**Product:** a remotely piloted racing quadcopter of the 5-inch propeller class, flown through its own camera.

**Who needs it and why**
- Club racers and racing schools, who buy through specialist shops.
- They crash often, repair at the field and fit standard spares.

**Market**
- 2,000 aircraft a year.
- Mid-priced: cost counts, but pilots also pay for thrust and quick repair.

**Performance**
- 22.2 V supply, 30,000 rpm at full throttle, 16 N of thrust from each propeller.
- Carries 0.36 kg: the pilot's six-cell 1,300 mAh pack and an action camera.
- One pack lasts a two-minute heat, with full throttle in bursts.
- The flight camera tilts by hand from level to at least 40° up.

**Size and mass**
- Not over 350 mm wide and 300 mm long, with propellers turning.
- 405 g with a spare set of propellers, without battery.

**Crashes and repair**
- A vertical knock of 100 N at any motor leaves no permanent bend.
- The video aerial survives 15 N sideways at its tip.
- A damaged arm is changed between heats with hand tools, without disturbing the circuit boards.

**Environment**
- Outdoors, over grass and dust. No flying in rain.

**Must fit**
- XT60 battery plug.
- Flight electronics with M3 holes on a 30.5 mm square.
- 19 mm wide camera with M2 side threads and an M12 lens.
- Video transmitter with M2 holes on a 20 mm square.
- Propellers for a 5 mm shaft with an M5 nut.
- Motors with four M3 holes on a 16 mm circle.

**Our shop**
- A small maker of machined metal and moulded plastic parts.
- We can't make or cut carbon laminate.
- Our plastic mouldings need walls of about 0.8 mm to fill.

The designer's answer:

**What the race asks of the structure**

1. **Loads.** Four propellers at 16 N give 64 N. I expect 0.445 kg in flight trim, cables not counted, plus the 0.36 kg payload, so the aircraft weighs about 7.9 N and can pull about 8 g. The payload then presses on its seat with 0.36 x 9.81 x 8 = 28 N. The 100 N knock at a motor governs the arms.

**Keeping four discs clear of the body**

2. **A wide X.** The motors stand 183 mm apart across and 132 mm along. With 127 mm propellers, the front and rear discs pass at 5 mm, and the sweep is 310 x 259 mm.
   - A 132 mm square would leave only 5 mm between the left and right discs. The body is about 42 mm wide and occupies that height.
   - A 183 mm square clears the body, but is 310 mm long, over the limit.

3. **Battery on top.** Under the belly the pack would take every landing. On the roof it sits on rubber, and the frame lands on its screw heads.

**Arms that can be sacrificed**

4. **Separate arms.** One cross-shaped plate needs fewer screws, but a single bent arm would scrap it and bring the electronics out. Four arms are clamped between a 2 mm bottom plate and a 2.5 mm middle plate, by two M3 screws each. The stack screws stay outside this joint. Two arms are turned over, so one spare fits every corner.

5. **7075-T6, 5 mm thick.** The motor is 84.5 mm beyond the outer screw. There the section is (12.2 - 3.2) x 5 mm, with a modulus of 37.5 mm³.
   - Thrust: 16 x 84.5 / 37.5 = 36 MPa.
   - Knock: 225 MPa, against a yield of about 503 MPa.
   - Deflection under thrust, at the neck's width of 9.6 mm: 0.45 mm.
   - Glass-filled nylon at about 6 GPa would deflect about 5 mm, and could break in the knock.
   - A 4 mm arm would survive at 352 MPa but deflect twice as far. I spend the mass on stiffness.

6. **Lightening.** The middle plate's three large openings save about 9 g. Three pockets, 1 mm deep, save 7 g under the 2 mm top plate. With 28 N midway between screws 55 mm apart, the pocketed section sees 34 MPa.

**Turning 30,000 rpm into 16 N**

7. **Direct drive.** A gear would add mass and a part to strip. An outrunner wound for 1,750 rpm a volt runs at 38,850 rpm unloaded on 22.2 V, which leaves room for the drop under load. The propeller needs an estimated 0.165 N m. The motor gives 0.2 N m at peak but 0.1 N m continuously, so full throttle is for bursts.

8. **The motor.** Twenty 0.35 mm sheets make a stator 22 mm across and 7 mm high. Fourteen magnets run 0.2 mm outside it, bonded in a steel ring. The ring is pressed on the bell to centre it, and bonded to carry torque. Two 4 x 9 x 4 mm bearings carry the shaft, and a screw under the lower inner ring takes the thrust.

9. **The propeller.** Three polycarbonate blades have 109 mm of pitch outside a radius of about 25 mm. The blade stays 1 mm thick at the tip and tapers only at its trailing edge, to about 0.8 mm, so that the mould fills. The wire covers' walls are 1 mm.

**Seeing at every tilt**

10. **Camera between two side plates.** The case sweeps a radius of 11.2 mm about its pivot. With 25 mm standoffs and the pivot at mid-height there is 12.5 mm above and below. M2 screws on wave washers form the pivot. A second pair clamps in arc slots, whose ends set 0 and 45°. The top plate is notched for the rising lens.

**Current, heat and aerials**

11. **Electronics.** Two boards ride on silicone grommets. The lower drives all four motors, which take an estimated 32 A each at full throttle. Its estimated loss is 28 W. Over its two faces, about 3,200 mm² together, at 100 W/m²K in the airstream, that is a rise of about 88 K. In still air it would overheat.

12. **Cables.** Three 20 AWG wires follow each arm under a taped cover. The 12 AWG battery leads are tied down on a rubber block, so a pull doesn't reach their pads. The camera lead has slack for the tilt. Each module's plug has a different number of ways, so none fits another's socket.

13. **Aerials.** One holder on the tail standoffs carries all three. Its video socket is closed around the ferrule to resist side knocks.

**How the pieces are made**

- **Plates, arms and camera side plates:** routed from sheet, tumbled and anodised. At these numbers an outline costs a program and no die. Inside corners need cutter radii.
- **Motor base, bell and shaft:** turned, so that running diameters share an axis. The base and bell are then milled; the shaft is hardened and ground.
- **Flux ring:** turned from tube, with broached grooves.
- **Laminations:** 160,000 a year justify a progressive die.
- **Propellers and wire covers:** injection moulded. The propellers need two tools, one for each hand.
- **Battery pad:** moulded in EPDM.
- **Antenna holder:** printed in nylon powder, because its slanted socket and cross bores would need slides in a mould.
- **Circuit boards:** multilayer FR4, with the components soldered on.
- **Bought:** bearings, magnets, standoffs, fasteners, camera, radio units, aerials, plug and capacitor.

**Order of assembly**

1. Build the motors: bearings and wound stator on the base, then the balanced rotor, then its end screw.
2. Press eight nuts into the middle plate and fit the stack screws.
3. Clamp the arms, add standoffs, then the motors.
4. Stick down receiver, capacitor and lead block. Fit the speed controller, wire covers and flight controller.
5. Fit transmitter, aerials and camera, and tie the leads.
6. Test without propellers. Close the top plate, add the pad, and fit propellers last.

To change an arm, peel off its cover, unscrew the motor and take out the two arm screws. The motor stays on its wires. Changing a motor needs soldering.

**Check against the brief**

- **22.2 V, 30,000 rpm, 16 N:** designed for; speed and thrust to be tested.
- **Payload 0.36 kg:** met by calculation, 34 MPa in the top plate at 8 g, against a yield of about 503 MPa.
- **Two-minute heat:** to be tested. The pack allows a mean of 39 A; full throttle, at about 130 A, empties it in 36 s.
- **Tilt:** met, 0 to 45° where 40° is asked, with the two clamping screws loosened.
- **Size:** met, 310 x 259 mm within 350 x 300 mm.
- **Mass 405 g:** missed. I estimate about 460 g with the spare propellers, before the cables and a fuse are added; aluminium in place of laminate is the main cause. Will the buyer accept that mass, or pay for arms and plates bought in ready cut from laminate, with their stiffness and joints worked out afresh? At 1.6 g/cm³ against 2.81, laminate of the same sizes would take about 66 g off their 154 g; that leaves 11 g for cables and fuse, so I expect even that aircraft to end slightly over 405 g.
- **100 N knock:** the arm holds at 225 MPa, under the same yield. If friction in the joint is lost, the two lower plates bend separately: 9,150 N mm on a 17.5 mm strip of each gives about 330 MPa. The whole joint is to be tested.
- **15 N on the aerial:** to be tested.
- **Arm change:** met as to access and tools; the time is to be tested.
- **Grass and dust:** to be tested. The bearings have shields, not seals.
- **Standard interfaces:** met as drawn: XT60 plug; M3 on a 30.5 mm square; 19 mm camera with M2 threads and M12 lens; M2 on a 20 mm square; 5 mm shaft with M5 nut; four M3 on a 16 mm circle.
- **Price:** not costed.

**Trade-offs, and what stays open**

- Full throttle on the bench is forbidden, because of the speed controller's heat. A ban won't stop every pilot, so the controller must cut its own power back from 110 °C, just above the 108 °C that full throttle would reach in flight on a 20 °C day. It must never go below half throttle, which keeps at least half the speed and so a quarter of the thrust: 16 N, twice the aircraft's weight, and enough to land. Neither setting is in the model yet. Before release both are to be tested, and also whether half throttle lets the board cool in still air.
- The arm's first bending mode is near 145 Hz, and the rotors hover at about 175 rev/s. They pass through the mode on run-up, so rotors are balanced.
- Below about 35° of tilt the lens stands up to 2 mm ahead of its guards, where a crash can strike it. The side plates' noses must come forward by more than that before release.
- There is no fuse or switch. Pulling the plug is the only isolation. A crash that shorts the battery leads could start a fire, and protection against that is missed: before release the red lead needs a fuse close to the plug that carries full throttle yet opens on a short. Two things have to be worked out. One is a rating that holds 130 A for 36 s and 150 A in bursts, yet opens quickly on a short with the packs that pilots use, which takes a trial. The other is a place for the fuse at the tail, where the leads, the top plate's notch and the video aerial leave little room. The model doesn't have this fuse yet, and its arms and plates are still aluminium.

design.py (build123d, millimetres) builds the pieces and their assembly, and ends with product, the parts list, where each made piece names the folder of its shop programs. Its other words: bodies: what moves as one, the first standing still; joins: how the copies of a body hold; joints: a tree, each at 0 in the pose drawn; holds_by: the pair that keeps a setting, or hand, or load; stops: copies that meet at the end of a range; cables: drawn only; order: each copy with the way it comes from, and how far; show: about six seconds of the product at work; beside: lies by the product; in_place: wound, tied or threaded where it sits; yearly: how many are made in a year; spec: the ratings, loads, sizes and flows of such a product; drives: what moves each axis; tools: tool points with their payload; balances: it walks, flies, swims or balances; tolerances: datums, sizes and fits that matter, by piece. Part 1 of 2:

FILE: design.py
"""5-inch FPV racing quadcopter: wide-X plate frame, four 2207 outrunners, a two-board stack and a tilting camera."""

import math

from build123d import *


# ---------------------------------------------------------------- layout: x to the right, y to the nose
MOTOR_X, MOTOR_Y = 91.5, 66
CORNERS = [(-1, 1), (1, 1), (1, -1), (-1, -1)]  # front left, front right, rear right, rear left
SPINS = [-1, 1, -1, 1]  # +1 is anticlockwise from above
BELL_ANGLES = [68, 35, 62, 60]
POST_X, POST_Y = 16.25, 27.5  # the four standoffs on the arms
NOSE_POST_Y = 65
TAIL_POST_X, TAIL_POST_Y = 11.75, -82.5
ARM_ANGLE = math.degrees(math.atan2(MOTOR_Y - POST_Y, MOTOR_X - POST_X))
ARM_REACH = math.hypot(MOTOR_X - POST_X, MOTOR_Y - POST_Y)
ROOT_PITCH = 11  # between an arm's two screws
STACK_PITCH = 30.5  # standard flight stack pattern
M3_CLEAR, M2_CLEAR = 3.2, 2.2
M3_CORE = 2.5

# ---------------------------------------------------------------- heights
BUTTON_D, BUTTON_H = 5.7, 1.65  # ISO 7380 M3
BOTTOM_T, ARM_T, MIDDLE_T, TOP_T = 2, 5, 2.5, 2
POST_FLATS, POST_H, POST_THREAD = 5, 25, 7  # hexagon standoffs
BOTTOM_Z = BUTTON_H  # it stands on the heads of the arm screws
ARM_Z = BOTTOM_Z + BOTTOM_T
MIDDLE_Z = ARM_Z + ARM_T
DECK_Z = MIDDLE_Z + MIDDLE_T
TOP_Z = DECK_Z + POST_H
ROOF_Z = TOP_Z + TOP_T

# ---------------------------------------------------------------- plates: right halves as (x, y, corner radius)
TOP_OUTLINE = [(0, 62.2, 0), (7.2, 62.2, 6), (9.8, 73.3, 1), (13.5, 73.3, 3), (20, 66.5, 4), (20, 34, 20), (21.2, 24, 20), (19.6, 13, 20), (19.6, -13, 20),
               (21.2, -24, 20), (20, -36, 20), (20, -64, 20), (15, -87.8, 5), (7, -87.8, 2), (5.8, -68, 5), (0, -68, 0)]
MIDDLE_OUTLINE = [(0, 73, 0), (5.5, 73, 3), (7, 80.3, 1.5), (14.2, 80.3, 2), (19.6, 68, 5), (19.6, 36, 10), (21, 30, 10), (21, -30, 10), (19.6, -36, 10),
                  (19.6, -64, 20), (14.8, -87.4, 5), (0, -87.4, 0)]
BOTTOM_OUTLINE = [(0, 28.5, 0), (5, 28.5, 6), (13, 33, 5), (21, 33, 4), (21, -33, 4), (13, -33, 5), (5, -28.5, 6), (0, -28.5, 0)]
DECK_WINDOWS = [(44, 22, 20), (-61, 14, 34)]  # y, width, length
TOP_POCKETS, TOP_POCKET_W, TOP_POCKET_DEPTH = [(43, 22), (0, 46), (-47.5, 31)], 26, 1  # y, length: in the underside, between the rows of screws
TOP_CHAMFER = 0.4
CENTRE_HOLE, WINDOW_R = 22, 3
STACK_ACCESS = 6.5  # for the stack screws' heads
PRESS_NUT_SHANK, PRESS_NUT_HOLE, PRESS_NUT_H = 4.2, 4.17, 1.5  # the holes are reamed, and masked for anodising
TAB_Y, FOOT_TAB_Y, TAB_L, TAB_RELIEF = 61.3, 74, 4.4, 1.2
TAB_PLAY, TAB_PRESS = 0.1, 0.03  # the side plates' feet are pressed lengthwise into the deck, and their top tabs slip in
TIE_W, TIE_T, TIE_HEAD, TIE_SLOT = 2.5, 1, (3.6, 5, 4.7), (2.2, 4)  # standard 2.5 mm cable tie

# ---------------------------------------------------------------- arm: origin on the motor's axis, x outward
ARM_ROOT_W, ARM_NECK_W, ARM_NECK, ARM_TAPER = 12.2, 9.6, (-42, -17.5), -74
ARM_PAD_R, ARM_TIP, ARM_TIP_R = 12, 16, 4.8
ARM_EYE, ARM_EYE_D = 13.5, 5.5
ARM_BUTT_GAP = 0.05  # from the centre line
MOTOR_BOLTS, MOTOR_RELIEF = 16, 7  # 16 x 16 cross of M3, standard for 22 mm motors
COVER_SPAN, COVER_W, COVER_H, COVER_WALL, COVER_SLOPE = (-67.5, -20.5), (11, 9.6), 3.3, 1, 1.5

# ---------------------------------------------------------------- battery pad
PAD_T = 3  # squeezed by the straps, it still keeps the pack off the screw heads
WAFFLE_PITCH, WAFFLE_W, WAFFLE_DEPTH = 1.8, 1, 1
PAD_OUTLINE = [(0, 23, 0), (10, 23, 3), (19.2, 13, 3), (19.2, -15, 3), (11.3, -27.5, 4), (19.5, -36.5, 3), (19.5, -52, 2), (9, -55.5, 3), (0, -59.8, 2)]
PAD_WINDOWS = [[(0, 17, 0), (3.2, 17, 2), (10.2, 3.4, 1), (4, 3.4, 2), (0, 6.3, 1.5)],
               [(0, -4.8, 1), (2.8, -2.3, 1), (5.7, -2.3, 1), (5.7, -19.3, 1), (2.8, -19.3, 1), (0, -16.8, 1)],
               [(0, -34.6, 3), (7.6, -39, 3), (7.6, -47.8, 3), (0, -52.2, 3)]]

# ---------------------------------------------------------------- motor: z from the arm's top face
STATOR_D, STATOR_BORE, STATOR_Z, SHEET_T, SHEETS = 22, 11, 5.2, 0.35, 20
STATOR_H = SHEETS * SHEET_T
STATOR_TOP = STATOR_Z + STATOR_H
TEETH, TOOTH_W, TOOTH_TIP, SLOT_MOUTH, YOKE_D = 12, 1.8, 0.7, 1.3, 13.2
STATOR_FLAT = 0.3  # in the bore and on the base's tube: it brings the leads out between two lobes
INTERLOCKS, INTERLOCK_R, INTERLOCK_D, INTERLOCK_H, INTERLOCK_PRESS = 4, 6.3, 0.8, 0.15, 0.02
COAT_T, COAT_EDGE = 0.2, 0.15  # epoxy over the finished stack
COIL_R, COIL_STEP, COIL_STEPS = 6.9, 0.7, 4
LEAD_D, LEAD_PITCH, LEAD_Z, LEAD_RISER = 1.7, 1.8, 1.4, -8  # 20 AWG silicone wire
SLEEVE_SPAN, SLEEVE_WALL = (-20.3, -11), 0.55
BEARING_BORE, BEARING_D, BEARING_W, BEARING_RINGS = 4, 9, 4, (5.6, 6)  # 684ZZ
BEARING_Z = (2.6, STATOR_TOP - BEARING_W)
BASE_T, BASE_HUB_D, BASE_LOBE_R, BASE_FILLET, BASE_SHOULDER_D = 3, 12.6, 2.9, 1.6, 12.2
BASE_TUBE_D, BASE_SEAT_D, BASE_STEP_D, BASE_MOUTH_D = STATOR_BORE - 0.04, BEARING_D + 0.02, 7.8, 9.4  # stator and bearings are bonded
RING_D, RING_BORE, RING_Z, RING_H, RING_EDGE, RING_PRESS = 28, 25.6, 4.6, 9.1, 0.15, 0.05
RING_TOP = RING_Z + RING_H
MAGNETS, MAGNET_ARC, MAGNET_Z, AIR_GAP = 14, 22, STATOR_Z - 0.1, 0.2
RIB_BORE, GROOVE_ARC, CHIP_ROOM = 24.8, MAGNET_ARC + 0.4, 1  # each magnet stands on a ledge, between two ribs of the ring
PUTTY_ARC = 40  # the rotor is spun and trimmed with putty to grade G6.3, 0.035 g mm
BELL_UNDER, BELL_TOP, BELL_SEAT_D, BELL_SPIGOT_D, BELL_SKIRT_BORE = 14.6, 18, 10.6, RING_BORE + RING_PRESS, 23
BELL_CROWN = [(BELL_SEAT_D / 2, BELL_TOP), (5.7, 17.6), (10.5, 16.8), (12.7, 15.7), (RING_D / 2, RING_TOP + 0.4)]  # radius, height
PETALS = 5
PETAL_WINDOW = [(5.2, 36, 0.9), (9.3, 16, 6), (12.2, 8, 0.9), (13, 13, 0), (15, 13, 0)]  # radius, angle from a petal, corner radius
PETAL_SLOT = [(7.3, 1.25), (11, 0.8)]  # centre and radius of each end
GRIP_HOLES, GRIP_R, GRIP_D = 10, 4.1, 1
SHAFT_D, SHAFT_PRESS, SHAFT_TOP, SHAFT_THREAD, SHAFT_TAP = 5, 0.03, 34, 11.5, 6.5  # M5 for the propeller nut
FLANGE_D, FLANGE_T, PROP_NUT = 11.8, 1, (8, 5.3, 1.8)  # DIN 6926 M5, 0.8 N m over its locking torque: across flats, metal height, collar
JOURNAL_D, COLLAR_D = BEARING_BORE - 0.01, 6.5
SHIM_D, SHIM_T, CUSHION_CORD, CUSHION_ROOM = 5.8, 0.3, 1, 0.8
COLLAR_Z = STATOR_TOP + SHIM_T + CUSHION_ROOM
EDGE = 0.3  # lead-in chamfers

# ---------------------------------------------------------------- propeller, 5 x 4.3 x 3
BLADES, PROP_D, PROP_PITCH = 3, 127, 109
BLADE_STEEPEST, BLADE_SHANK = 35, 14.5  # the blade's largest angle, and the radius inside which it flattens to clear the bell
BLADE_CAMBER, BLADE_RAKE = 0.04, 0.025  # the rake lets the pull of the spin cancel the bending by thrust
BLADE_TAIL = 0.8
BLADE_ROWS = [(4, 3.8, 3.4, 4.4), (6.5, 4.7, 4.1, 3.8), (9.5, 5.8, 5.2, 3.1), (14.5, 6.8, 6.7, 2.2), (19.5, 7.1, 7.5, 1.7), (24.5, 7.2, 7.4, 1.5), (29.5, 7.1, 6.7, 1.4),
              (34.5, 6.8, 5.7, 1.3), (39.5, 6.5, 5, 1.2), (44.5, 6, 4.4, 1.15), (49.5, 5.2, 3.8, 1.1), (54.5, 4, 3.4, 1.05), (59.5, 2.4, 3.1, 1),
              (64, 0, 2.3, 1)]  # radius, to the leading edge, to the trailing edge, thickness
HUB_D, HUB_H, HUB_BORE, HUB_BARREL, ROOT_FILLET = 13.2, 7, 5.1, 0.15, 1  # slips over the standard 5 mm shaft
POCKETS, POCKET_R, POCKET_W, POCKET_ARC, POCKET_DEPTH, POCKET_DRAFT = 6, 4.7, 1.2, 28, 3.5, 1  # a rib stands behind each blade
LOOSE_PROP_X, LOOSE_PROP_STEP, LOOSE_PROP_Y = -103.5, 68, (-229, -199.5)

# ---------------------------------------------------------------- camera: standard 19 mm micro case, M12 lens
CAMERA_W, CAMERA_BODY, CAMERA_Y, CAMERA_Z = 19, (-6, 5), 61, DECK_Z + POST_H / 2
CAMERA_TILT, CAMERA_RANGE, CAMERA_LOCK_R, CAMERA_TAP = 15, (0, 45), 5, 4.5
CAMERA_SHOULDER = 10.5  # up to here the square case tapers to the round lens holder
LENS_STEPS = [(14, 13), (14.6, 15.6), (11, 20.6), (13.6, 25.4)]  # diameter, front face: holder, lock ring, barrel, head
LENS_GLASS_D, LENS_FLUTES = 11.5, 24
SIDE_T, WAVE_D, WAVE_T = 2, 4.5, 0.5  # DIN 137 M2 washers hold the tilt while the two lock screws are tightened
SIDE_X = (CAMERA_W + SIDE_T) / 2
SIDE_H, SIDE_NOTCH, GUARD_R = POST_H - 0.15, 1.1, 27.5  # the noses follow the lens's sweep through the tilt
SIDE_OUTLINE = [(54, 0, 1.5), (80, 0, 2), (85.4, 8, 4), (85.4, 40, 0), (74.5, 40, 0), (74.5, SIDE_H, SIDE_NOTCH), (54, SIDE_H, 1.5)]  # y, height over the deck, radius
SIDE_WINDOW = [(70, 4.5, 1.5), (77.5, 4.5, 1.5), (81.4, 9.5, 1.5), (81.4, 20.5, 1.5), (70, 20.5, 1.5)]

# ---------------------------------------------------------------- stack and radio
BOARD_T, BOARD_W, BOARD_HOLE, BOARD_R = 1.6, 37, 4, 3.25
ESC_W, ESC_WING, ESC_FRONT, ESC_REAR = 41, 24.8, 21.5, -23.5
NUT_H = 2.4
GROMMET_D, GROMMET_H, GROMMET_SQUEEZE = 6, 8, 0.3
GROMMET_Z = [DECK_Z + PRESS_NUT_H + k * GROMMET_H for k in range(3)]  # the screws stand over two pitches out of the lock nuts
ESC_Z, FC_Z = (z + (GROMMET_H - BOARD_T) / 2 for z in GROMMET_Z[:2])
PHASE_PAD_X, PHASE_PAD_PITCH = 18.8, 4
BATTERY_PAD_X, BATTERY_PAD_Y = 5, -20.3
SOCKET, PLUG, PLUG_OUT, PLUG_GRIP = (2, 4.3, 2.9), (0.6, 5, 1.9), 2, 0.02  # JST SH, 1 mm pitch: the width beyond its ways, depth, height
HARNESS_WAYS, CAMERA_WAYS, VTX_WAYS, RECEIVER_WAYS = 8, 3, 5, 4  # no plug fits another's socket
ESC_SOCKET_Y, FC_SOCKET_Y = ESC_FRONT - 0.6, BOARD_W / 2 - 0.6  # their mouths
CAMERA_SOCKET_X, VTX_SOCKET_X, RECEIVER_SOCKET_X = -9.3, -7.3, 7.3
CAP_AT, CAP_D, CAP_L, CAP_LEAD, CAP_LEG, CAP_PITCH, CAP_BED = (-12, -31), 10.5, 20, 0.7, 2, 5, 0.3  # bedded in foam tape
VTX_Y, VTX_W, VTX_PITCH, VTX_T, VTX_SPACER, VTX_SINK = -65, 26, 20, 1.6, 3, (14, 20, 4)
COAX_AT, COAX_D, COAX_SOCKET, COAX_PLUG, COAX_LOOP = (-4.5, -76.6), 1.13, (2, 1.25), (2.8, 2), 4  # standard U.FL: diameter, height
RECEIVER_AT, RECEIVER, TAPE_T = (13.3, -40.5), (12, 19, 3.5), 1
CAP_Z = DECK_Z + TAPE_T - CAP_BED + CAP_D / 2

# ---------------------------------------------------------------- tail
HOLDER_PLAY, BARB = 0.3, 0.35
HOLDER_SLEEVE_D, HOLDER_BORE, HOLDER_SLEEVE_H = 8.4, 6, POST_H - 0.2  # caught between deck and top plate
HOLDER_H, HOLDER_RAIL, HOLDER_BAR_W, HOLDER_BAR_H = 16, (6.2, 10.8), 28, 5.4
HOLDER_BAR_Y = -101.2
LONG_T_Y, LONG_T_SPAN, LONG_T_HUB, LONG_T_WIRE, LONG_T_TIP = -104.3, 158, (3.4, 37), 1.7, (2.6, 11)
SHORT_T_Y, SHORT_T_SPAN, SHORT_T_WIRE, T_STEM_D, T_STEM_Y = -111, 52, 1.4, 2.6, -99
SHORT_T_BODY, SHORT_T_H = (-1.3, 4.5), 3  # behind and ahead of its wire
LUG_W, JAW_W, JAW_T, JAW_GRIP = 5.6, 4, 1.1, 2.5
LONG_T_Z = DECK_Z + HOLDER_BAR_H / 2
SHORT_T_Z = LONG_T_Z + 5
ANTENNA_TIE_X = 12.3
MAST_AT, MAST_LEAN, MAST_D, MAST_L, MAST_SOCKET = (0, -89, DECK_Z + 12), 40, 4.5, 35, (8.2, 12)
FERRULE_D, FERRULE_L, MAST_FLOOR, MAST_FLOOR_HOLE = 5.5, 9.3, 1.5, 4  # the ferrule stands on the floor, and two fingers snap over it
FINGER_W, FINGER_ROOT, FINGER_SLIT = 3, 3, 0.7
MAST_WALL, MAST_CORNER = 2.1, 3.5  # the socket is closed round its fingers, and bears a knock on the antenna
MAST_CAP_D, MAST_CAP_L, MAST_CAP_SEAM, MAST_CAP_DISC, MAST_CAP_RELIEF = 14, 15.5, 7, 8.4, 0.3
XT60_AT, XT60_AXIS, XT60_ACROSS = (10.9, -105.8, 53.5), (0.28, -0.62, 0.73), (0.86, -0.19, -0.5)
XT60_W, XT60_T, XT60_L, XT60_SHEATH, XT60_PITCH, XT60_PIN, BATTERY_WIRE = 15.6, 8.1, 16, 9, 7.2, 3.5, 4.5  # standard XT60H, 12 AWG
LEAD_TIE_Y, LEAD_CUSHION = -36.5, (9.1, 8, 7)  # the two leads lie side by side on a rubber block
TIED_LEAD_X, TIED_LEAD_Z = (LEAD_CUSHION[0] - BATTERY_WIRE) / 2, DECK_Z + LEAD_CUSHION[2] + BATTERY_WIRE / 2
SIGNAL_WIRE = 0.8  # 30 AWG

UP = (Align.CENTER, Align.CENTER, Align.MIN)
DOWN = (Align.CENTER, Align.CENTER, Align.MAX)


def four(x, y):
    return [(a * x, b * y) for a, b in CORNERS]


def polar(radius, angle):
    return radius * math.cos(math.radians(angle)), radius * math.sin(math.radians(angle))


ARM_POSTS = four(POST_X, POST_Y)
END_POSTS = [(a * POST_X, NOSE_POST_Y) for a in (-1, 1)] + [(a * TAIL_POST_X, TAIL_POST_Y) for a in (-1, 1)]
ROOT_SCREWS = four(POST_X - polar(ROOT_PITCH, ARM_ANGLE)[0], POST_Y - polar(ROOT_PITCH, ARM_ANGLE)[1])
STACK_SCREWS = four(STACK_PITCH / 2, STACK_PITCH / 2)
VTX_SCREWS = [(x, VTX_Y + y) for x, y in four(VTX_PITCH / 2, VTX_PITCH / 2)]
MOTOR_SCREWS = [polar(MOTOR_BOLTS / 2, 45 + 90 * k) for k in range(4)]
LEAD_TIE_SLOTS = [(a * (LEAD_CUSHION[0] + TIE_T) / 2, LEAD_TIE_Y) for a in (-1, 1)]


# ================================================================ sketches that several pieces share
def whole(half):
    """A right half, from the centre line to the centre line, with its mirror image."""
    right = [p for p in half if p[0] or p[2]]
    return right + [(-x, y, r) for x, y, r in reversed(right) if x]


def rounded(corners):
    """A polygon of (x, y, corner radius)."""
    turning = sum(a[0] * b[1] - b[0] * a[1] for a, b in zip(corners, corners[1:] + corners[:1]))
    with BuildSketch() as outline:
        Polygon(*[p[:2] for p in (corners if turning > 0 else corners[::-1])], align=None)
        for x, y, radius in corners:
            if radius:
                fillet(outline.vertices().sort_by_distance((x, y, 0))[0], radius)
    return outline.sketch


def teardrop(x0, r0, x1, r1):
    """Two circles on the x axis and their common tangents."""
    slant = math.degrees(math.acos((r0 - r1) / (x1 - x0)))
    (ax, ay), (bx, by) = polar(r0, slant), polar(r1, slant)
    with BuildSketch() as outline:
        with BuildLine():
            ThreePointArc((x0 + ax, ay), (x0 - r0, 0), (x0 + ax, -ay))
            Line((x0 + ax, -ay), (x1 + bx, -by))
            ThreePointArc((x1 + bx, -by), (x1 + r1, 0), (x1 + bx, by))
            Line((x1 + bx, by), (x0 + ax, ay))
        make_face()
    return outline.sketch


def tab_slots(play, *rows):
    """Slots for the side plates' tabs, with a relief at each corner."""
    width, length = SIDE_T + TAB_PLAY, TAB_L + play
    with BuildSketch() as slots:
        with Locations(*[(a * SIDE_X, y) for a in (-1, 1) for y in rows]):
            Rectangle(width, length)
            with GridLocations(width, length - TAB_RELIEF, 2, 2):
                Circle(TAB_RELIEF / 2)
    return slots.sketch


def section(points):
    """A turned piece's half section, of (radius, height)."""
    with BuildSketch(Plane.XZ) as half:
        Polygon(*points, align=None)
    return half.sketch


# ================================================================ frame
def make_top_plate():
    with BuildPart() as plate:
        extrude(rounded(whole(TOP_OUTLINE)), TOP_T)
        chamfer(plate.faces().sort_by(Axis.Z)[-1].edges(), TOP_CHAMFER)
        extrude(tab_slots(TAB_PLAY, TAB_Y), TOP_T, mode=Mode.SUBTRACT)
        with BuildSketch():
            for y, length in TOP_POCKETS:
                with Locations((0, y)):
                    RectangleRounded(TOP_POCKET_W, length, WINDOW_R)
        extrude(amount=TOP_POCKET_DEPTH, mode=Mode.SUBTRACT)
        with Locations(*ARM_POSTS, *END_POSTS):
            Hole(M3_CLEAR / 2)
    return plate.part


def make_middle_plate():
    with BuildPart() as plate:
        extrude(rounded(whole(MIDDLE_OUTLINE)), MIDDLE_T)
        extrude(tab_slots(-TAB_PRESS, TAB_Y, FOOT_TAB_Y), MIDDLE_T, mode=Mode.SUBTRACT)
        with BuildSketch():
            Circle(CENTRE_HOLE / 2)
            for y, width, length in DECK_WINDOWS:
                with Locations((0, y)):
                    RectangleRounded(width, length, WINDOW_R)
            with Locations(*LEAD_TIE_SLOTS):
                RectangleRounded(*TIE_SLOT, 0.6)
        extrude(amount=MIDDLE_T, mode=Mode.SUBTRACT)
        with Locations(*ARM_POSTS, *END_POSTS):
            Hole(M3_CLEAR / 2)
        with Locations(*ROOT_SCREWS, *STACK_SCREWS):
            Hole(PRESS_NUT_HOLE / 2)
        with Locations(*VTX_SCREWS):
            Hole(M2_CLEAR / 2)
    return plate.part


def make_bottom_plate():
    with BuildPart() as plate:
        extrude(rounded(whole(BOTTOM_OUTLINE)), BOTTOM_T)
        Hole(CENTRE_HOLE / 2)
        with Locations(*STACK_SCREWS):
            Hole(STACK_ACCESS / 2)
        with Locations(*ARM_POSTS, *ROOT_SCREWS):
            Hole(M3_CLEAR / 2)
    return plate.part


def make_arm():
    """One arm serves all four corners: two are turned over. The slanted root butts on its neighbour's."""
    butt = -(MOTOR_X - ARM_BUTT_GAP) / math.cos(math.radians(ARM_ANGLE))
    slant = ARM_ROOT_W / 2 * math.tan(math.radians(ARM_ANGLE))
    flank = [(ARM_TAPER, ARM_ROOT_W / 2, 30), (ARM_NECK[0], ARM_NECK_W / 2, 30), (ARM_NECK[1], ARM_NECK_W / 2, 12), (*polar(ARM_PAD_R, 115), 0)]
    with BuildPart() as arm:
        with BuildSketch():
            add(rounded([(butt + slant, ARM_ROOT_W / 2, 1), *flank, *[(x, -y, r) for x, y, r in reversed(flank)], (butt - slant, -ARM_ROOT_W / 2, 1)]))
            add(teardrop(0, ARM_PAD_R, ARM_TIP, ARM_TIP_R))
        extrude(amount=ARM_T)
        Hole(MOTOR_RELIEF / 2)
        with Locations((ARM_EYE, 0)):
            Hole(ARM_EYE_D / 2)
        with Locations(*MOTOR_SCREWS, (-ARM_REACH, 0), (-ARM_REACH - ROOT_PITCH, 0)):
            Hole(M3_CLEAR / 2)
    return arm.part


def make_side_plate():
    """Lies in its own x (forward) and y (up from the deck). The arc slot ends the camera's tilt; it lies above the pivot, where a key passes the standoff."""
    pivot = (CAMERA_Y, CAMERA_Z - DECK_Z)
    play = math.degrees((M2_CLEAR - 2) / 2 / CAMERA_LOCK_R)
    with BuildPart() as plate:
        with BuildSketch() as outline:
            add(rounded(SIDE_OUTLINE))
            with Locations(pivot):
                Circle(GUARD_R, mode=Mode.INTERSECT)
            fillet(outline.vertices().sort_by(Axis.Y)[-1], 1)
            fillet(outline.vertices().group_by(Axis.X)[-1].sort_by(Axis.Y)[-1], 6)
            for y, shoulder, height in ((TAB_Y, SIDE_H, TOP_T), (TAB_Y, 0, MIDDLE_T), (FOOT_TAB_Y, 0, MIDDLE_T)):
                with Locations((y, shoulder)):
                    RectangleRounded(TAB_L, 2 * height, 0.5)
                    with GridLocations(TAB_L + 2 * SIDE_NOTCH, 0, 2, 1):  # room for the cutter beside each tab
                        Circle(SIDE_NOTCH, mode=Mode.SUBTRACT)
            add(rounded(SIDE_WINDOW), mode=Mode.SUBTRACT)
            with Locations(pivot):
                Circle(M2_CLEAR / 2, mode=Mode.SUBTRACT)
            with BuildLine(mode=Mode.PRIVATE) as swing:
                CenterArc(pivot, CAMERA_LOCK_R, CAMERA_RANGE[0] + 90 + play, CAMERA_RANGE[1] - CAMERA_RANGE[0] - 2 * play)
            SlotArc(swing.edge(), M2_CLEAR, mode=Mode.SUBTRACT)
        extrude(amount=SIDE_T)
    return plate.part


def waffle():
    """Centres of the pad's dimples: a diagonal grid, kept a land away from its edges and windows."""
    loops = [whole(half) for half in (PAD_OUTLINE, *PAD_WINDOWS)]
    sides = [(complex(*a[:2]), complex(*b[:2])) for loop in loops for a, b in zip(loop, loop[1:] + loop[:1])]
    step, centres = WAFFLE_PITCH / math.sqrt(2), []
    for p in (complex(i * step, j * step) for i in range(-16, 17) for j in range(-48, 20) if (i + j) % 2 == 0):
        crossings = sum((a.imag > p.imag) != (b.imag > p.imag) and p.real < a.real + (p.imag - a.imag) * (b - a).real / (b - a).imag for a, b in sides)
        nearest = min(abs(p - a - (b - a) * min(max(((p - a) / (b - a)).real, 0), 1)) for a, b in sides)
        if crossings % 2 and nearest > 1.2 * WAFFLE_W:
            centres.append((p.real, p.imag))
    return centres


def make_battery_pad():
    with BuildPart() as pad:
        extrude(rounded(whole(PAD_OUTLINE)), PAD_T)
        for window in PAD_WINDOWS:
            extrude(rounded(whole(window)), PAD_T, mode=Mode.SUBTRACT)
        with Locations(*[(x, y, PAD_T) for x, y in waffle()]):
            Box(WAFFLE_W, WAFFLE_W, 2 * WAFFLE_DEPTH, rotation=(0, 0, 45), mode=Mode.SUBTRACT)
    return pad.part


def cover_section(x, width, wall):
    half, height = width / 2 - wall * 1.1, COVER_H - wall
    lean = COVER_SLOPE * height / COVER_H
    return Plane.YZ.offset(x) * rounded([(-half, 0, 0), (half, 0, 0), (half - lean, height, 1.3 - wall), (lean - half, height, 1.3 - wall)])


def make_wire_cover():
    with BuildPart() as cover:
        loft([cover_section(x, width, 0) for x, width in zip(COVER_SPAN, COVER_W)])
        loft([cover_section(x, width, COVER_WALL) for x, width in zip(COVER_SPAN, COVER_W)], mode=Mode.SUBTRACT)
    return cover.part


MAST = Plane(MAST_AT, x_dir=(1, 0, 0), z_dir=(0, -math.sin(math.radians(MAST_LEAN)), math.cos(math.radians(MAST_LEAN))))


def make_antenna_holder():
    """Its z is measured from the deck. Two sleeves go over the tail standoffs and a socket takes the video antenna; two rails carry the bar for the dipoles."""
    mast = Plane(MAST.origin - Vector(0, 0, DECK_Z), x_dir=MAST.x_dir, z_dir=MAST.z_dir)
    posts, front = END_POSTS[2:], TAIL_POST_Y - 1
    long_z, short_z = LONG_T_Z - DECK_Z, SHORT_T_Z - DECK_Z
    catch, stop, jaw = SHORT_T_Y + SHORT_T_BODY[0] - 0.1, SHORT_T_Y + SHORT_T_BODY[1] + 0.1, SHORT_T_H / 2 + 0.1
    bore, barb, ledge = (FERRULE_D + HOLDER_PLAY) / 2, FERRULE_D / 2 - BARB, FERRULE_L + 0.1
    with BuildPart() as holder:
        with Locations(*posts):
            Cylinder(HOLDER_SLEEVE_D / 2, HOLDER_SLEEVE_H, align=UP)
        with BuildSketch(Plane.YZ.offset(HOLDER_RAIL[0])):
            add(rounded([(front, 0, 0), (front, HOLDER_H, 0), (-92, HOLDER_H, 4), (HOLDER_BAR_Y - 1, HOLDER_BAR_H, 0), (HOLDER_BAR_Y - 1, 0, 0)]))
            add(rounded([(-88.5, 3, 1), (-88.5, 9, 1), (-93, 9, 1), (-98.5, 3, 1)]), mode=Mode.SUBTRACT)
        mirror(extrude(amount=HOLDER_RAIL[1] - HOLDER_RAIL[0]), Plane.YZ)
        with Locations((0, (HOLDER_BAR_Y + front) / 2)):  # the floor between the rails
            Box(2 * HOLDER_RAIL[0], front - HOLDER_BAR_Y, 1, align=UP)
        with Locations((0, (HOLDER_BAR_Y + LONG_T_Y) / 2)):
            Box(HOLDER_BAR_W, HOLDER_BAR_Y - LONG_T_Y, HOLDER_BAR_H, align=UP)
        # The short dipole's body goes between two jaws, up to the lug; the lower jaw snaps behind it
        with BuildSketch(Plane.YZ):
            with Locations((0, short_z)):
                add(rounded([(HOLDER_BAR_Y, -jaw - JAW_T, 0), (HOLDER_BAR_Y, jaw + JAW_T, 1), (stop, jaw + JAW_T, 0), (stop, -jaw - JAW_T, 0)]))
        extrude(amount=LUG_W / 2, both=True)
        with BuildSketch(Plane.YZ):
            with Locations((0, short_z)):
                add(rounded([(stop, jaw, 0), (stop, jaw + JAW_T, 0), (stop - JAW_GRIP, jaw + JAW_T, 0.5), (stop - JAW_GRIP, jaw, 0.3)]))
                add(rounded([(stop, -jaw, 0), (catch, -jaw, 0), (catch, BARB - SHORT_T_H / 2, 0), (catch - 0.4, BARB - SHORT_T_H / 2, 0), (catch - 1.6, -jaw - 0.2, 0),
                             (catch - 1.6, -jaw - JAW_T, 0), (stop, -jaw - JAW_T, 0)]))
        extrude(amount=JAW_W / 2, both=True)
        # The video antenna's socket reaches from rail to rail; each finger springs in a pocket of its wall
        with BuildSketch(mast.offset(-MAST_FLOOR)):
            RectangleRounded(2 * HOLDER_RAIL[0] + 1, 2 * (bore + MAST_WALL), MAST_CORNER)
            Circle(MAST_FLOOR_HOLE / 2, mode=Mode.SUBTRACT)
        extrude(amount=MAST_SOCKET[1] + MAST_FLOOR)
        with Locations(mast):
            Cylinder(bore, MAST_SOCKET[1], align=UP, mode=Mode.SUBTRACT)
        with BuildSketch(Plane(mast.origin, mast.x_dir, -mast.y_dir)):
            for a in (-1, 1):
                add(rounded([(a * x, z, 0) for x, z in ((barb, ledge), (bore + 0.3, ledge), (bore + 0.3, MAST_SOCKET[1]), (bore + 0.1, MAST_SOCKET[1]), (barb, ledge + 0.8))]))
        extrude(amount=FINGER_W / 2, both=True)
        with BuildSketch(mast.offset(FINGER_ROOT)):
            Circle(MAST_SOCKET[0] / 2 + FINGER_SLIT)
            Circle(MAST_SOCKET[0] / 2, mode=Mode.SUBTRACT)
            Rectangle(2 * HOLDER_RAIL[0], FINGER_W + 2 * FINGER_SLIT, mode=Mode.INTERSECT)
            with GridLocations(0, FINGER_W + FINGER_SLIT, 1, 2):
                Rectangle(MAST_SOCKET[0], FINGER_SLIT)
        extrude(amount=MAST_SOCKET[1] - FINGER_ROOT, mode=Mode.SUBTRACT)
        with Locations((0, LONG_T_Y, long_z)):
            Cylinder(LONG_T_HUB[0] / 2, LONG_T_HUB[1], rotation=(0, 90, 0), mode=Mode.SUBTRACT)
        with Locations(*[(0, HOLDER_BAR_Y, z) for z in (long_z, short_z)]):
            Cylinder((T_STEM_D + HOLDER_PLAY) / 2, HOLDER_BAR_Y - stop, rotation=(90, 0, 0), align=UP, mode=Mode.SUBTRACT)
        with Locations(*posts):
            Hole(HOLDER_BORE / 2)
            Cone(HOLDER_BORE / 2 + EDGE, HOLDER_BORE / 2, EDGE, align=UP, mode=Mode.SUBTRACT)
    return holder.part


# ================================================================ motor
BASE_OUTSIDE = [(MOTOR_BOLTS / 2 + BASE_LOBE_R, 0), (MOTOR_BOLTS / 2 + BASE_LOBE_R, BASE_T), (BASE_SHOULDER_D / 2, BASE_T), (BASE_SHOULDER_D / 2, STATOR_Z),
                (BASE_TUBE_D / 2, STATOR_Z), (BASE_TUBE_D / 2, STATOR_TOP - EDGE), (BASE_TUBE_D / 2 - 0.2, STATOR_TOP)]
BASE_UPPER_BORE = [(BASE_SEAT_D / 2 + 0.2, STATOR_TOP), (BASE_SEAT_D / 2, STATOR_TOP - EDGE), (BASE_SEAT_D / 2, BEARING_Z[1]), (BASE_STEP_D / 2, BEARING_Z[1])]
BASE_LOWER_BORE = [(BASE_MOUTH_D / 2, 0), (BASE_MOUTH_D / 2, BEARING_Z[0] - 0.5), (BASE_SEAT_D / 2, BEARING_Z[0]), (BASE_SEAT_D / 2, BEARING_Z[0] + BEARING_W),
                   (BASE_STEP_D / 2, BEARING_Z[0] + BEARING_W)]


def base_cross():
    with BuildSketch() as cross:
        Circle(BASE_HUB_D / 2)
        for angle in (45, 135):
            SlotCenterToCenter(MOTOR_BOLTS, 2 * BASE_LOBE_R - 0.1, rotation=angle)
        fillet([v for v in cross.vertices() if abs(math.hypot(v.X, v.Y) - BASE_HUB_D / 2) < 0.01 and min(abs(v.X), abs(v.Y)) > 1], BASE_FILLET)
    return cross.sketch


def make_motor_base():
    with BuildPart() as base:
        revolve(section(BASE_OUTSIDE + BASE_UPPER_BORE + BASE_LOWER_BORE[::-1]), Axis.Z)
        extrude(base_cross(), STATOR_TOP, mode=Mode.INTERSECT)
        with Locations((STATOR_FLAT - BASE_TUBE_D / 2, 0, STATOR_Z)):
            Box(1, BASE_TUBE_D, STATOR_H, align=(Align.MAX, Align.CENTER, Align.MIN), mode=Mode.SUBTRACT)
        with Locations(*MOTOR_SCREWS):
            Cylinder(1.5, BASE_T, align=UP, mode=Mode.SUBTRACT)  # M3
    return base.part


def stator_slot(coat=0):
    """The room between two teeth, about the x axis, with its mouth."""
    with BuildSketch() as slot:
        Circle(STATOR_D / 2 - TOOTH_TIP - coat)
        Circle(YOKE_D / 2 + coat, mode=Mode.SUBTRACT)
        Polygon((0, 0), polar(STATOR_D, -180 / TEETH), polar(STATOR_D, 180 / TEETH), align=None, mode=Mode.INTERSECT)
        for side in (-1, 1):
            Rectangle(2 * STATOR_D, TOOTH_W + 2 * coat, rotation=side * 180 / TEETH, mode=Mode.SUBTRACT)
        if not coat:
            fillet(slot.vertices().filter_by(lambda v: abs(v.Y) > 0.1), 0.2)
        with Locations((STATOR_D / 2, 0)):
            Rectangle(2 * TOOTH_TIP + 0.6, SLOT_MOUTH - 2 * coat)
    return slot.sketch


def stator_bore():
    with BuildSketch() as bore:
        Circle(STATOR_BORE / 2)
        split(bisect_by=Plane.YZ.offset(STATOR_FLAT - STATOR_BORE / 2))
    return bore.sketch


def stator_outline(coat=0):
    with BuildSketch() as outline:
        Circle(STATOR_D / 2)
        add(stator_bore(), mode=Mode.SUBTRACT)
        with PolarLocations(0, TEETH, 180 / TEETH):
            add(stator_slot(coat), mode=Mode.SUBTRACT)
    return outline.sketch


def make_lamination():
    """Its pegs are pressed into the pits of the next sheet as it leaves the die."""
    with BuildPart() as sheet:
        extrude(stator_outline(), SHEET_T)
        with PolarLocations(INTERLOCK_R, INTERLOCKS):
            Cylinder(INTERLOCK_D / 2, INTERLOCK_H, align=UP, mode=Mode.SUBTRACT)
            with Locations((0, 0, SHEET_T)):
                Cylinder((INTERLOCK_D + INTERLOCK_PRESS) / 2, INTERLOCK_H, align=UP)
    return sheet.part


def make_stator_coat():
    """Covers the slots and both ends of the stack, and rounds the corners that the wire is pulled over. Bore, seat and tooth faces stay bare."""
    with BuildPart() as coat:
        extrude(Plane.XY.offset(STATOR_Z - COAT_T) * stator_outline(COAT_T), STATOR_H + 2 * COAT_T)
        fillet(coat.edges().filter_by(GeomType.LINE).filter_by(Plane.XY).filter_by(lambda e: e.length > 2 and math.hypot(e.center().X, e.center().Y) > YOKE_D / 2), COAT_EDGE)
        extrude(Plane.XY.offset(STATOR_Z) * stator_outline(), STATOR_H, mode=Mode.SUBTRACT)
        Cylinder(BASE_SHOULDER_D / 2 + 0.1, STATOR_Z, align=UP, mode=Mode.SUBTRACT)
        with Locations((0, 0, STATOR_TOP)), PolarLocations(INTERLOCK_R, INTERLOCKS):
            Cylinder((INTERLOCK_D + INTERLOCK_PRESS) / 2, INTERLOCK_H, align=UP, mode=Mode.SUBTRACT)
    return coat.part


def make_winding():
    """Twelve coils, fuller toward the tooth tips; under them the ring of crossovers, and the three leads."""
    width, height = TOOTH_W + 2 * COAT_T, STATOR_H + 2 * COAT_T
    with BuildPart() as coil:
        for step in range(COIL_STEPS):
            x = COIL_R + step * COIL_STEP
            build = x * math.tan(math.pi / TEETH) - width / 2 - 0.08
            with BuildSketch(Plane.YZ.offset(x)):
                with Locations((0, STATOR_Z + STATOR_H / 2)):
                    RectangleRounded(width + 2 * build, height + 2 * build, build + 0.5)
                    Rectangle(width, height, mode=Mode.SUBTRACT)
            extrude(amount=COIL_STEP)
    with BuildPart() as winding:
        with BuildSketch(Plane.XY.offset(BASE_T + 0.8)):
            Circle(-LEAD_RISER + 0.9)
            Circle(-LEAD_RISER - 0.9, mode=Mode.SUBTRACT)
        extrude(amount=0.8)
        with PolarLocations(0, TEETH):
            add(coil.part)
        with Locations((LEAD_RISER, 0, LEAD_Z)), GridLocations(0, LEAD_PITCH, 1, 3):
            Box(1.2, 1.2, BASE_T + 1 - LEAD_Z, align=UP)
        with BuildSketch(Plane.YZ.offset(LEAD_RISER + 0.8)):
            with Locations((0, LEAD_Z)), GridLocations(LEAD_PITCH, 0, 3, 1):
                Circle(LEAD_D / 2)
        extrude(amount=SLEEVE_SPAN[0] - LEAD_RISER - 0.8)
    return winding.part


def make_lead_sleeve():
    with BuildPart() as sleeve:
        with BuildSketch(Plane.YZ.offset(SLEEVE_SPAN[0])):
            with Locations((0, LEAD_Z)):
                SlotCenterToCenter(2 * LEAD_PITCH + 1, LEAD_D + 2 * SLEEVE_WALL)
                SlotCenterToCenter(2 * LEAD_PITCH, LEAD_D + 0.04, mode=Mode.SUBTRACT)
        extrude(amount=SLEEVE_SPAN[1] - SLEEVE_SPAN[0])
    return sleeve.part


BELL_INSIDE = [(BELL_SKIRT_BORE / 2, STATOR_TOP), (BELL_SKIRT_BORE / 2, RING_TOP), (BELL_SKIRT_BORE / 2 - 0.9, BELL_UNDER), (SHAFT_D / 2 + EDGE, BELL_UNDER),
               (SHAFT_D / 2, BELL_UNDER + EDGE)]
BELL_RIM = [(BELL_SPIGOT_D / 2 - EDGE, STATOR_TOP), (BELL_SPIGOT_D / 2, STATOR_TOP + EDGE), (BELL_SPIGOT_D / 2, RING_TOP), (RING_D / 2, RING_TOP)]


def bell_window():
    """The opening between two petals; it runs out through the rim and leaves each petal a foot."""
    mirrored = [(radius, 360 / PETALS - angle, r) for radius, angle, r in reversed(PETAL_WINDOW[1:])]
    return rounded([(*polar(radius, angle), r) for radius, angle, r in [*PETAL_WINDOW, (RING_D * 0.6, 180 / PETALS, 0), *mirrored]])


def make_bell():
    with BuildPart() as bell:
        with BuildSketch(Plane.XZ):
            with BuildLine():
                Polyline(*BELL_CROWN[2::-1], (SHAFT_D / 2, BELL_TOP), *BELL_INSIDE[::-1], *BELL_RIM, BELL_CROWN[-1])
                ThreePointArc(*BELL_CROWN[:1:-1])
            make_face()
        revolve(axis=Axis.Z)
        with BuildSketch():
            with PolarLocations(0, PETALS):
                add(bell_window())
                add(teardrop(*PETAL_SLOT[0], *PETAL_SLOT[1]))
        extrude(amount=BELL_TOP, mode=Mode.SUBTRACT)
        with PolarLocations(GRIP_R, GRIP_HOLES):  # the propeller's hub bites into these
            Hole(GRIP_D / 2)
    return bell.part


def magnet_grooves():
    """The broach's section: a groove for each magnet, and the ribs between them."""
    with BuildSketch() as grooves:
        Circle(RIB_BORE / 2)
        with PolarLocations(0, MAGNETS, MAGNET_ARC / 2):
            Polygon((0, 0), polar(RING_D, -GROOVE_ARC / 2), polar(RING_D, GROOVE_ARC / 2), align=None)
        Circle(RING_BORE / 2, mode=Mode.INTERSECT)
    return grooves.sketch


RING_INSIDE = [(RING_BORE / 2 + RING_EDGE, RING_TOP), (RING_BORE / 2, RING_TOP - RING_EDGE), (RING_BORE / 2, MAGNET_Z + STATOR_H), (RIB_BORE / 2, MAGNET_Z + STATOR_H - 0.4)]
RING_OUTSIDE = [(RING_D / 2 - RING_EDGE, RING_TOP), (RING_D / 2, RING_TOP - RING_EDGE), (RING_D / 2, RING_Z + RING_EDGE), (RING_D / 2 - RING_EDGE, RING_Z)]


def make_flux_ring():
    with BuildPart() as ring:
        revolve(section([*RING_INSIDE, (RIB_BORE / 2, RING_Z), *RING_OUTSIDE[::-1]]), Axis.Z)
        with Locations((0, 0, MAGNET_Z)):
            Cylinder(RING_BORE / 2, CHIP_ROOM, align=UP, mode=Mode.SUBTRACT)
        extrude(Plane.XY.offset(MAGNET_Z) * magnet_grooves(), STATOR_H, mode=Mode.SUBTRACT)
    return ring.part


def make_arc(inner, outer, bottom, top, angle):
    with BuildPart() as arc:
        revolve(section([(inner, bottom), (outer, bottom), (outer, top), (inner, top)]), Axis.Z, angle)
    return arc.part


def make_magnet():
    return make_arc(STATOR_D / 2 + AIR_GAP, RING_BORE / 2 - 0.02, MAGNET_Z, MAGNET_Z + STATOR_H, MAGNET_ARC)


def make_balancing_putty():
    """Under the magnets, against the ledge that takes its pull; each rotor has its own amount and place."""
    return make_arc(STATOR_D / 2 + 2 * AIR_GAP, RIB_BORE / 2, RING_Z, MAGNET_Z, PUTTY_ARC)


SHAFT_JOURNAL = [(JOURNAL_D / 2 - 0.15, BEARING_Z[0]), (JOURNAL_D / 2, BEARING_Z[0] + EDGE), (JOURNAL_D / 2, COLLAR_Z), (COLLAR_D / 2, COLLAR_Z)]
SHAFT_STUD = [(SHAFT_D / 2 - 0.55, SHAFT_TOP), (SHAFT_D / 2, SHAFT_TOP - 0.55), (SHAFT_D / 2, BELL_TOP), ((SHAFT_D + SHAFT_PRESS) / 2, BELL_TOP - EDGE),
              ((SHAFT_D + SHAFT_PRESS) / 2, BELL_UNDER), (COLLAR_D / 2, BELL_UNDER)]


def make_shaft():
    with BuildPart() as shaft:
        revolve(section([(M3_CORE / 2, BEARING_Z[0]), *SHAFT_JOURNAL, *SHAFT_STUD[::-1], (M3_CORE / 2, SHAFT_TOP)]), Axis.Z)
        with Locations((0, 0, BEARING_Z[0])):
            Cylinder(1.5, SHAFT_TAP, align=UP, mode=Mode.SUBTRACT)  # M3
    return shaft.part


# ================================================================ propeller
def blade_angle(radius):
    return min(math.atan(PROP_PITCH / (2 * math.pi * radius)), math.radians(BLADE_STEEPEST) * min(1, radius / BLADE_SHANK))


def camber_point(row, aft):
    """(y, z) on the camber line of a blade along x that turns anticlockwise; aft is 0 at the nose and 1 at the trailing edge. The sections' centroids lie on the rake line."""
    radius, lead, trail, _ = row
    width, angle = lead + trail, blade_angle(radius)
    camber = BLADE_CAMBER * width / math.cos(angle) ** 2 * (4 * aft * (1 - aft) - 0.8)
    return lead - aft * width, HUB_H / 2 + BLADE_RAKE * (radius - HUB_D / 2) + (0.45 - aft) * width * math.tan(angle) + camber

def skin_point(row, turn):
    """turn runs from -90 at the trailing edge along the face to 0 at the round nose, and along the back to 90."""
    radius, lead, trail, thickness = row
    (fore, side), edge = polar(1, turn), max(BLADE_TAIL, thickness - 2)
    body = 1.3 * (thickness / math.cos(blade_angle(radius)) - 0.2 * edge) * side * fore**2
    tail = edge / 2 * side**3 * math.tanh(fore * math.sqrt((lead + trail) / edge))
    y, z = camber_point(row, side**2)
    return Vector(y, z + body + tail)


def blade_section(row):
    points = [skin_point(row, (45 + 7.5 * k) % 180 - 90) for k in range(24)]
    with BuildSketch(Plane.YZ.offset(row[0])) as aerofoil:
        with BuildLine():
            add(Edge.make_spline(points, periodic=True, parameters=list(range(len(points) + 1))))
        make_face()
    return aerofoil.sketch


def make_propeller_ccw():
    """The hub is barrelled for draft, solid where it sits on the bell, and cored from above between ribs."""
    bore, end = -HUB_BORE / 2, HUB_BARREL - HUB_D / 2
    with BuildPart() as blade:
        loft([blade_section(row) for row in BLADE_ROWS])
        Cylinder(PROP_D / 2, 4 * HUB_H, rotation=(0, 0, 180), mode=Mode.INTERSECT)
    with BuildPart() as propeller:
        with BuildSketch(Plane.XZ):
            with BuildLine():
                Polyline((end, 0), (bore, 0), (bore, HUB_H), (end, HUB_H))
                ThreePointArc((end, HUB_H), (-HUB_D / 2, HUB_H / 2), (end, 0))
            make_face()
        revolve(axis=Axis.Z)
        with PolarLocations(0, BLADES):
            add(blade.part)
        fillet(propeller.edges().filter_by(GeomType.BSPLINE).filter_by(lambda e: (e @ 0.5).length < HUB_D), ROOT_FILLET)
        with BuildSketch(Plane.XY.offset(HUB_H)):
            with BuildLine(mode=Mode.PRIVATE) as middle:
                CenterArc((0, 0), POCKET_R, -POCKET_ARC / 2, POCKET_ARC)
            with PolarLocations(0, POCKETS, 180 / POCKETS):
                SlotArc(middle.edge(), POCKET_W)
        extrude(amount=-POCKET_DEPTH, taper=POCKET_DRAFT, mode=Mode.SUBTRACT)
        fillet(propeller.faces().filter_by(Plane.XY).group_by(Axis.Z)[1].edges(), POCKET_W / 3)
    return propeller.part


def make_propeller_cw():
    with BuildPart() as propeller:
        add(make_propeller_ccw())
        mirror(about=Plane.XZ, mode=Mode.REPLACE)
    return propeller.part


# ================================================================ boards
def make_speed_controller():
    corner, wing, side = BOARD_W / 2, ESC_WING / 2, ESC_W / 2
    half = [(0, ESC_FRONT, 0), (9, ESC_FRONT, 1), (12, corner, 1), (corner, corner, BOARD_R), (corner, wing + 1.2, 1), (side, wing, 0.8),
            (side, -wing, 0.8), (corner, -wing - 1.2, 1), (corner, -corner, BOARD_R), (12.5, -corner, 1), (10, ESC_REAR, 1), (0, ESC_REAR, 0)]
    with BuildPart() as board:
        extrude(rounded(whole(half)), BOARD_T)
        with Locations(*STACK_SCREWS):
            Hole(BOARD_HOLE / 2)
    return board.part


def make_flight_controller():
    with BuildPart() as board:
        with BuildSketch():
            RectangleRounded(BOARD_W, BOARD_W, BOARD_R)
        extrude(amount=BOARD_T)
        with Locations(*STACK_SCREWS):
            Hole(BOARD_HOLE / 2)
    return board.part


# ================================================================ bought parts
def make_screw(d, length, key, head):
    """head: its half section above the bearing face; key: across the socket's flats."""
    with BuildPart() as screw:
        revolve(section([(0, -length), (0.38 * d, -length), (d / 2, 0.12 * d - length), (d / 2, 0), *head, (0, head[-1][1])]), Axis.Z)
        with BuildSketch(Plane.XY.offset(head[-1][1])):
            RegularPolygon(key / 2, 6, major_radius=False)
        extrude(amount=-1.05, mode=Mode.SUBTRACT)
    return screw.part


def make_button_screw(length):
    return make_screw(3, length, 2, [(BUTTON_D / 2, 0), (BUTTON_D / 2, 0.25), (2.6, 0.66), (2, 1.25), (1.25, BUTTON_H)])


def make_cap_screw(length):
    return make_screw(2, length, 1.5, [(1.9, 0), (1.9, 1.8), (1.75, 2)])


def make_nut(d, flats, height, collar=0):
    with BuildPart() as nut:
        with BuildSketch():
            RegularPolygon(flats / 2, 6, major_radius=False)
        extrude(amount=height)
        lead = 0.06 * flats
        revolve(section([(0, 0), (flats / 2, 0), (0.6 * flats, lead * 1.3), (0.6 * flats, height - lead * 1.3), (flats / 2, height), (0, height)]), Axis.Z, mode=Mode.INTERSECT)
        if collar:
            with Locations((0, 0, height)):
                Cone(0.47 * flats, 0.4 * flats, collar, align=UP)
        Hole(d / 2)
    return nut.part


def make_propeller_nut():
    with BuildPart() as nut:
        add(make_nut(SHAFT_D, *PROP_NUT))
        revolve(section([(SHAFT_D / 2, 0), (FLANGE_D / 2, 0), (FLANGE_D / 2, FLANGE_T), (SHAFT_D / 2, 2 * FLANGE_T)]), Axis.Z)
    return nut.part


def make_standoff():
    with BuildPart() as post:
        with BuildSketch():
            RegularPolygon(POST_FLATS / 2, 6, major_radius=False)
        extrude(amount=POST_H)
        Hole(M3_CORE / 2)
        with Locations((0, 0, 0), (0, 0, POST_H - POST_THREAD)):
            Cylinder(1.5, POST_THREAD, align=UP, mode=Mode.SUBTRACT)  # M3
    return post.part


def make_ring(bore, outside, height):
    with BuildPart() as ring:
        Cylinder(outside / 2, height, align=UP)
        Hole(bore / 2)
    return ring.part


def make_press_nut():
    with BuildPart() as nut:
        Cylinder(3.15, PRESS_NUT_H, align=UP)
        Cylinder(PRESS_NUT_SHANK / 2, 0.9, align=DOWN)
        Hole(1.5)
    return nut.part


def make_cushion():
    with BuildPart() as ring:
        Torus((BEARING_BORE + CUSHION_CORD) / 2, CUSHION_CORD / 2)
    return ring.part


def make_grommet():
    """As sold: the lock nut is run down until it just squeezes it."""
    low, high = (GROMMET_H - BOARD_T) / 2, (GROMMET_H + BOARD_T) / 2
    flange, waist = GROMMET_D / 2, BOARD_HOLE / 2
    with BuildPart() as grommet:
        revolve(section([(1.55, 0), (flange - 0.5, 0), (flange, 0.8), (flange, low), (waist, low), (waist, high), (flange, high), (flange, GROMMET_H - 0.8),
                         (flange - 0.5, GROMMET_H), (1.55, GROMMET_H)]), Axis.Z)
    return grommet.part


def make_camera():
    """Looks along y from its pivot."""
    holder = LENS_STEPS[0][0]
    with BuildPart() as shoulder:
        for y, width in ((CAMERA_BODY[1], CAMERA_W), (CAMERA_SHOULDER, holder + 0.3)):
            with BuildSketch(Plane.ZX.offset(y)):
                RectangleRounded(width, width, 1.5)
        loft()
        with Locations(Plane.ZX.offset(CAMERA_BODY[1])):
            Cone(0.7 * CAMERA_W, holder / 2, CAMERA_SHOULDER - CAMERA_BODY[1], align=UP, mode=Mode.INTERSECT)
    with BuildPart() as camera:
        with BuildSketch(Plane.ZX.offset(CAMERA_BODY[0])):
            RectangleRounded(CAMERA_W, CAMERA_W, 1.5)
        extrude(amount=CAMERA_BODY[1] - CAMERA_BODY[0])
        add(shoulder.part)
        back = CAMERA_SHOULDER
        for step, (d, front) in enumerate(LENS_STEPS):
            with BuildSketch(Plane.ZX.offset(back)):
                Circle(d / 2)
                if step == 1:
                    with PolarLocations(d / 2 + 0.1, LENS_FLUTES):
                        Circle(0.5, mode=Mode.SUBTRACT)
            extrude(amount=front - back)
            back = front
        chamfer(camera.edges().filter_by(GeomType.CIRCLE).filter_by(lambda e: abs(e.radius - LENS_STEPS[-1][0] / 2) < 0.01), 0.5)
        add(make_camera_lens(), mode=Mode.SUBTRACT)
        with Locations(*[(a * CAMERA_W / 2, 0, z) for a in (-1, 1) for z in (0, CAMERA_LOCK_R)]):
            Cylinder(1, 2 * CAMERA_TAP, rotation=(0, 90, 0), mode=Mode.SUBTRACT)  # M2
        with Locations((0, CAMERA_BODY[0] - 1, 4)):  # the lead's plug
            Box(6, 2, 3)
    return camera.part


def make_camera_lens():
    """Its rim lies under the lip of the lens's head."""
    front, r = LENS_STEPS[-1][1], LENS_GLASS_D / 2
    with BuildPart() as lens:
        with BuildSketch():
            with BuildLine():
                Polyline((0, front + 1), (0, front - 1.4), (r + 0.3, front - 1.4), (r + 0.3, front - 0.6), (r, front - 0.6), (r, front))
                RadiusArc((0, front + 1), (r, front), 17)
            make_face()
        revolve(axis=Axis.Y)
    return lens.part


def make_socket(ways):
    """Its mouth lies at y = 0 and faces +y."""
    with BuildPart() as socket:
        Box(ways + SOCKET[0], *SOCKET[1:], align=(Align.CENTER, Align.MAX, Align.MIN))
        with Locations((0, PLUG_OUT, SOCKET[2] / 2)):
            Box(ways + PLUG[0], *PLUG[1:], align=(Align.CENTER, Align.MAX, Align.CENTER), mode=Mode.SUBTRACT)
    return socket.part


def make_plug(ways):
    with BuildPart() as plug:
        with Locations((0, PLUG_OUT, SOCKET[2] / 2)):
            Box(ways + PLUG[0] + PLUG_GRIP, PLUG[1], PLUG[2] + PLUG_GRIP, align=(Align.CENTER, Align.MAX, Align.CENTER))
            Box(ways + SOCKET[0], 1, PLUG[2] + 0.6, align=(Align.CENTER, Align.MAX, Align.CENTER))
    return plug.part


def make_antenna_plug():
    """A cap that goes over the socket from above; the cable leaves its crimp toward -y."""
    d, height = COAX_PLUG
    with BuildPart() as plug:
        Cylinder(d / 2, height, align=UP)
        with Locations((0, 0, height)):
            Box(1.6, d, 1.6, align=(Align.CENTER, Align.MAX, Align.MAX))
        Cylinder((COAX_SOCKET[0] - PLUG_GRIP) / 2, COAX_SOCKET[1], align=UP, mode=Mode.SUBTRACT)
    return plug.part


def make_capacitor():
    """Lies along y, with its cropped legs one over the other toward +y from y = 0."""
    with BuildPart() as capacitor:
        with BuildSketch(Plane.XZ):
            Circle(CAP_D / 2)
        extrude(amount=CAP_L)
        fillet(capacitor.edges().filter_by(GeomType.CIRCLE), 0.8)
        with BuildSketch(Plane.XZ), GridLocations(0, CAP_PITCH, 1, 2):
            Circle(CAP_LEAD / 2)
        extrude(amount=-CAP_LEG)
    return capacitor.part


def make_cable_tie(bundle, x):
    """Closed round the bundle, a sketch in the xy plane; its head stands on the bundle's left side, at x, and its tail is cut off."""
    with BuildPart() as tie:
        with BuildSketch():
            add(offset(bundle, TIE_T, mode=Mode.PRIVATE))
            add(bundle, mode=Mode.SUBTRACT)
        extrude(amount=TIE_W / 2, both=True)
        with Locations((x, 0, 0)):
            Box(*TIE_HEAD, align=(Align.MAX, Align.CENTER, Align.CENTER))
    return tie.part


def make_lead_cushion():
    with BuildPart() as block:
        Box(*LEAD_CUSHION, align=UP)
    return block.part


def make_lead_tie():
    """Draws both battery leads down on their cushion, through the deck: it takes the pull off the pads. Its x points down from the leads' centres."""
    r, half, under = BATTERY_WIRE / 2, LEAD_CUSHION[0] / 2, TIED_LEAD_Z - MIDDLE_Z
    return make_cable_tie(rounded([(-r, -half, r), (under, -half, 0), (under, half, 0), (-r, half, r)]), -r)


def make_antenna_tie():
    r, bar, half = LONG_T_HUB[0] / 2, HOLDER_BAR_Y - LONG_T_Y, HOLDER_BAR_H / 2
    return make_cable_tie(rounded([(bar, -half, 0), (bar, half, 0), (0, half, 0), (-r, 0.9, 0), (-r, -0.9, 0), (0, -half, 0)]), -r)


def make_video_transmitter():
    with BuildPart() as board:
        with BuildSketch():
            RectangleRounded(VTX_W, VTX_W, 3)
        extrude(amount=VTX_T)
        with GridLocations(VTX_PITCH, VTX_PITCH, 2, 2):
            Hole(M2_CLEAR / 2)
        Box(14, 14, 1.8, align=DOWN)  # the radio's can
        with Locations((COAX_AT[0], COAX_AT[1] - VTX_Y, VTX_T)):  # the antenna socket
            Cylinder(COAX_SOCKET[0] / 2, COAX_SOCKET[1], align=UP)
    return board.part


def make_heat_spreader():
    with BuildPart() as sink:
        with Locations((0, 0, VTX_T)):
            Box(*VTX_SINK, align=UP)
        with Locations((0, 0, VTX_T + VTX_SINK[2])), GridLocations(2.6, 0, 5, 1):
            Box(1.5, VTX_SINK[1], 2.2, align=DOWN, mode=Mode.SUBTRACT)
    return sink.part


def make_receiver():
    with BuildPart() as receiver:
        Box(*RECEIVER, align=UP)
        fillet(receiver.edges().filter_by(Axis.Y), 0.8)
    return receiver.part


def make_foam_tape():
    with BuildPart() as tape:
        Box(RECEIVER[0] - 2, RECEIVER[1] - 2, TAPE_T, align=UP)
    return tape.part


def make_long_antenna():
    """900 MHz dipole along x, with its feed toward +y."""
    with BuildPart() as antenna:
        Cylinder(LONG_T_WIRE / 2, LONG_T_SPAN - 2, rotation=(0, 90, 0))
        Cylinder(LONG_T_HUB[0] / 2, LONG_T_HUB[1], rotation=(0, 90, 0))
        with GridLocations(LONG_T_SPAN - LONG_T_TIP[1], 0, 2, 1):
            Cylinder(LONG_T_TIP[0] / 2, LONG_T_TIP[1], rotation=(0, 90, 0))
        fillet(antenna.edges().filter_by(GeomType.CIRCLE).filter_by(lambda e: e.radius > LONG_T_WIRE / 2 + 0.1), 0.4)
        extrude(rounded(whole([(0, -0.5, 0), (10, -0.5, 0), (8.5, -2.2, 1), (4, -3.2, 1), (0, -3.2, 0)])), 1.2, both=True)
        with BuildSketch(Plane.ZX):
            Circle(T_STEM_D / 2)
        extrude(amount=T_STEM_Y - LONG_T_Y)
    return antenna.part
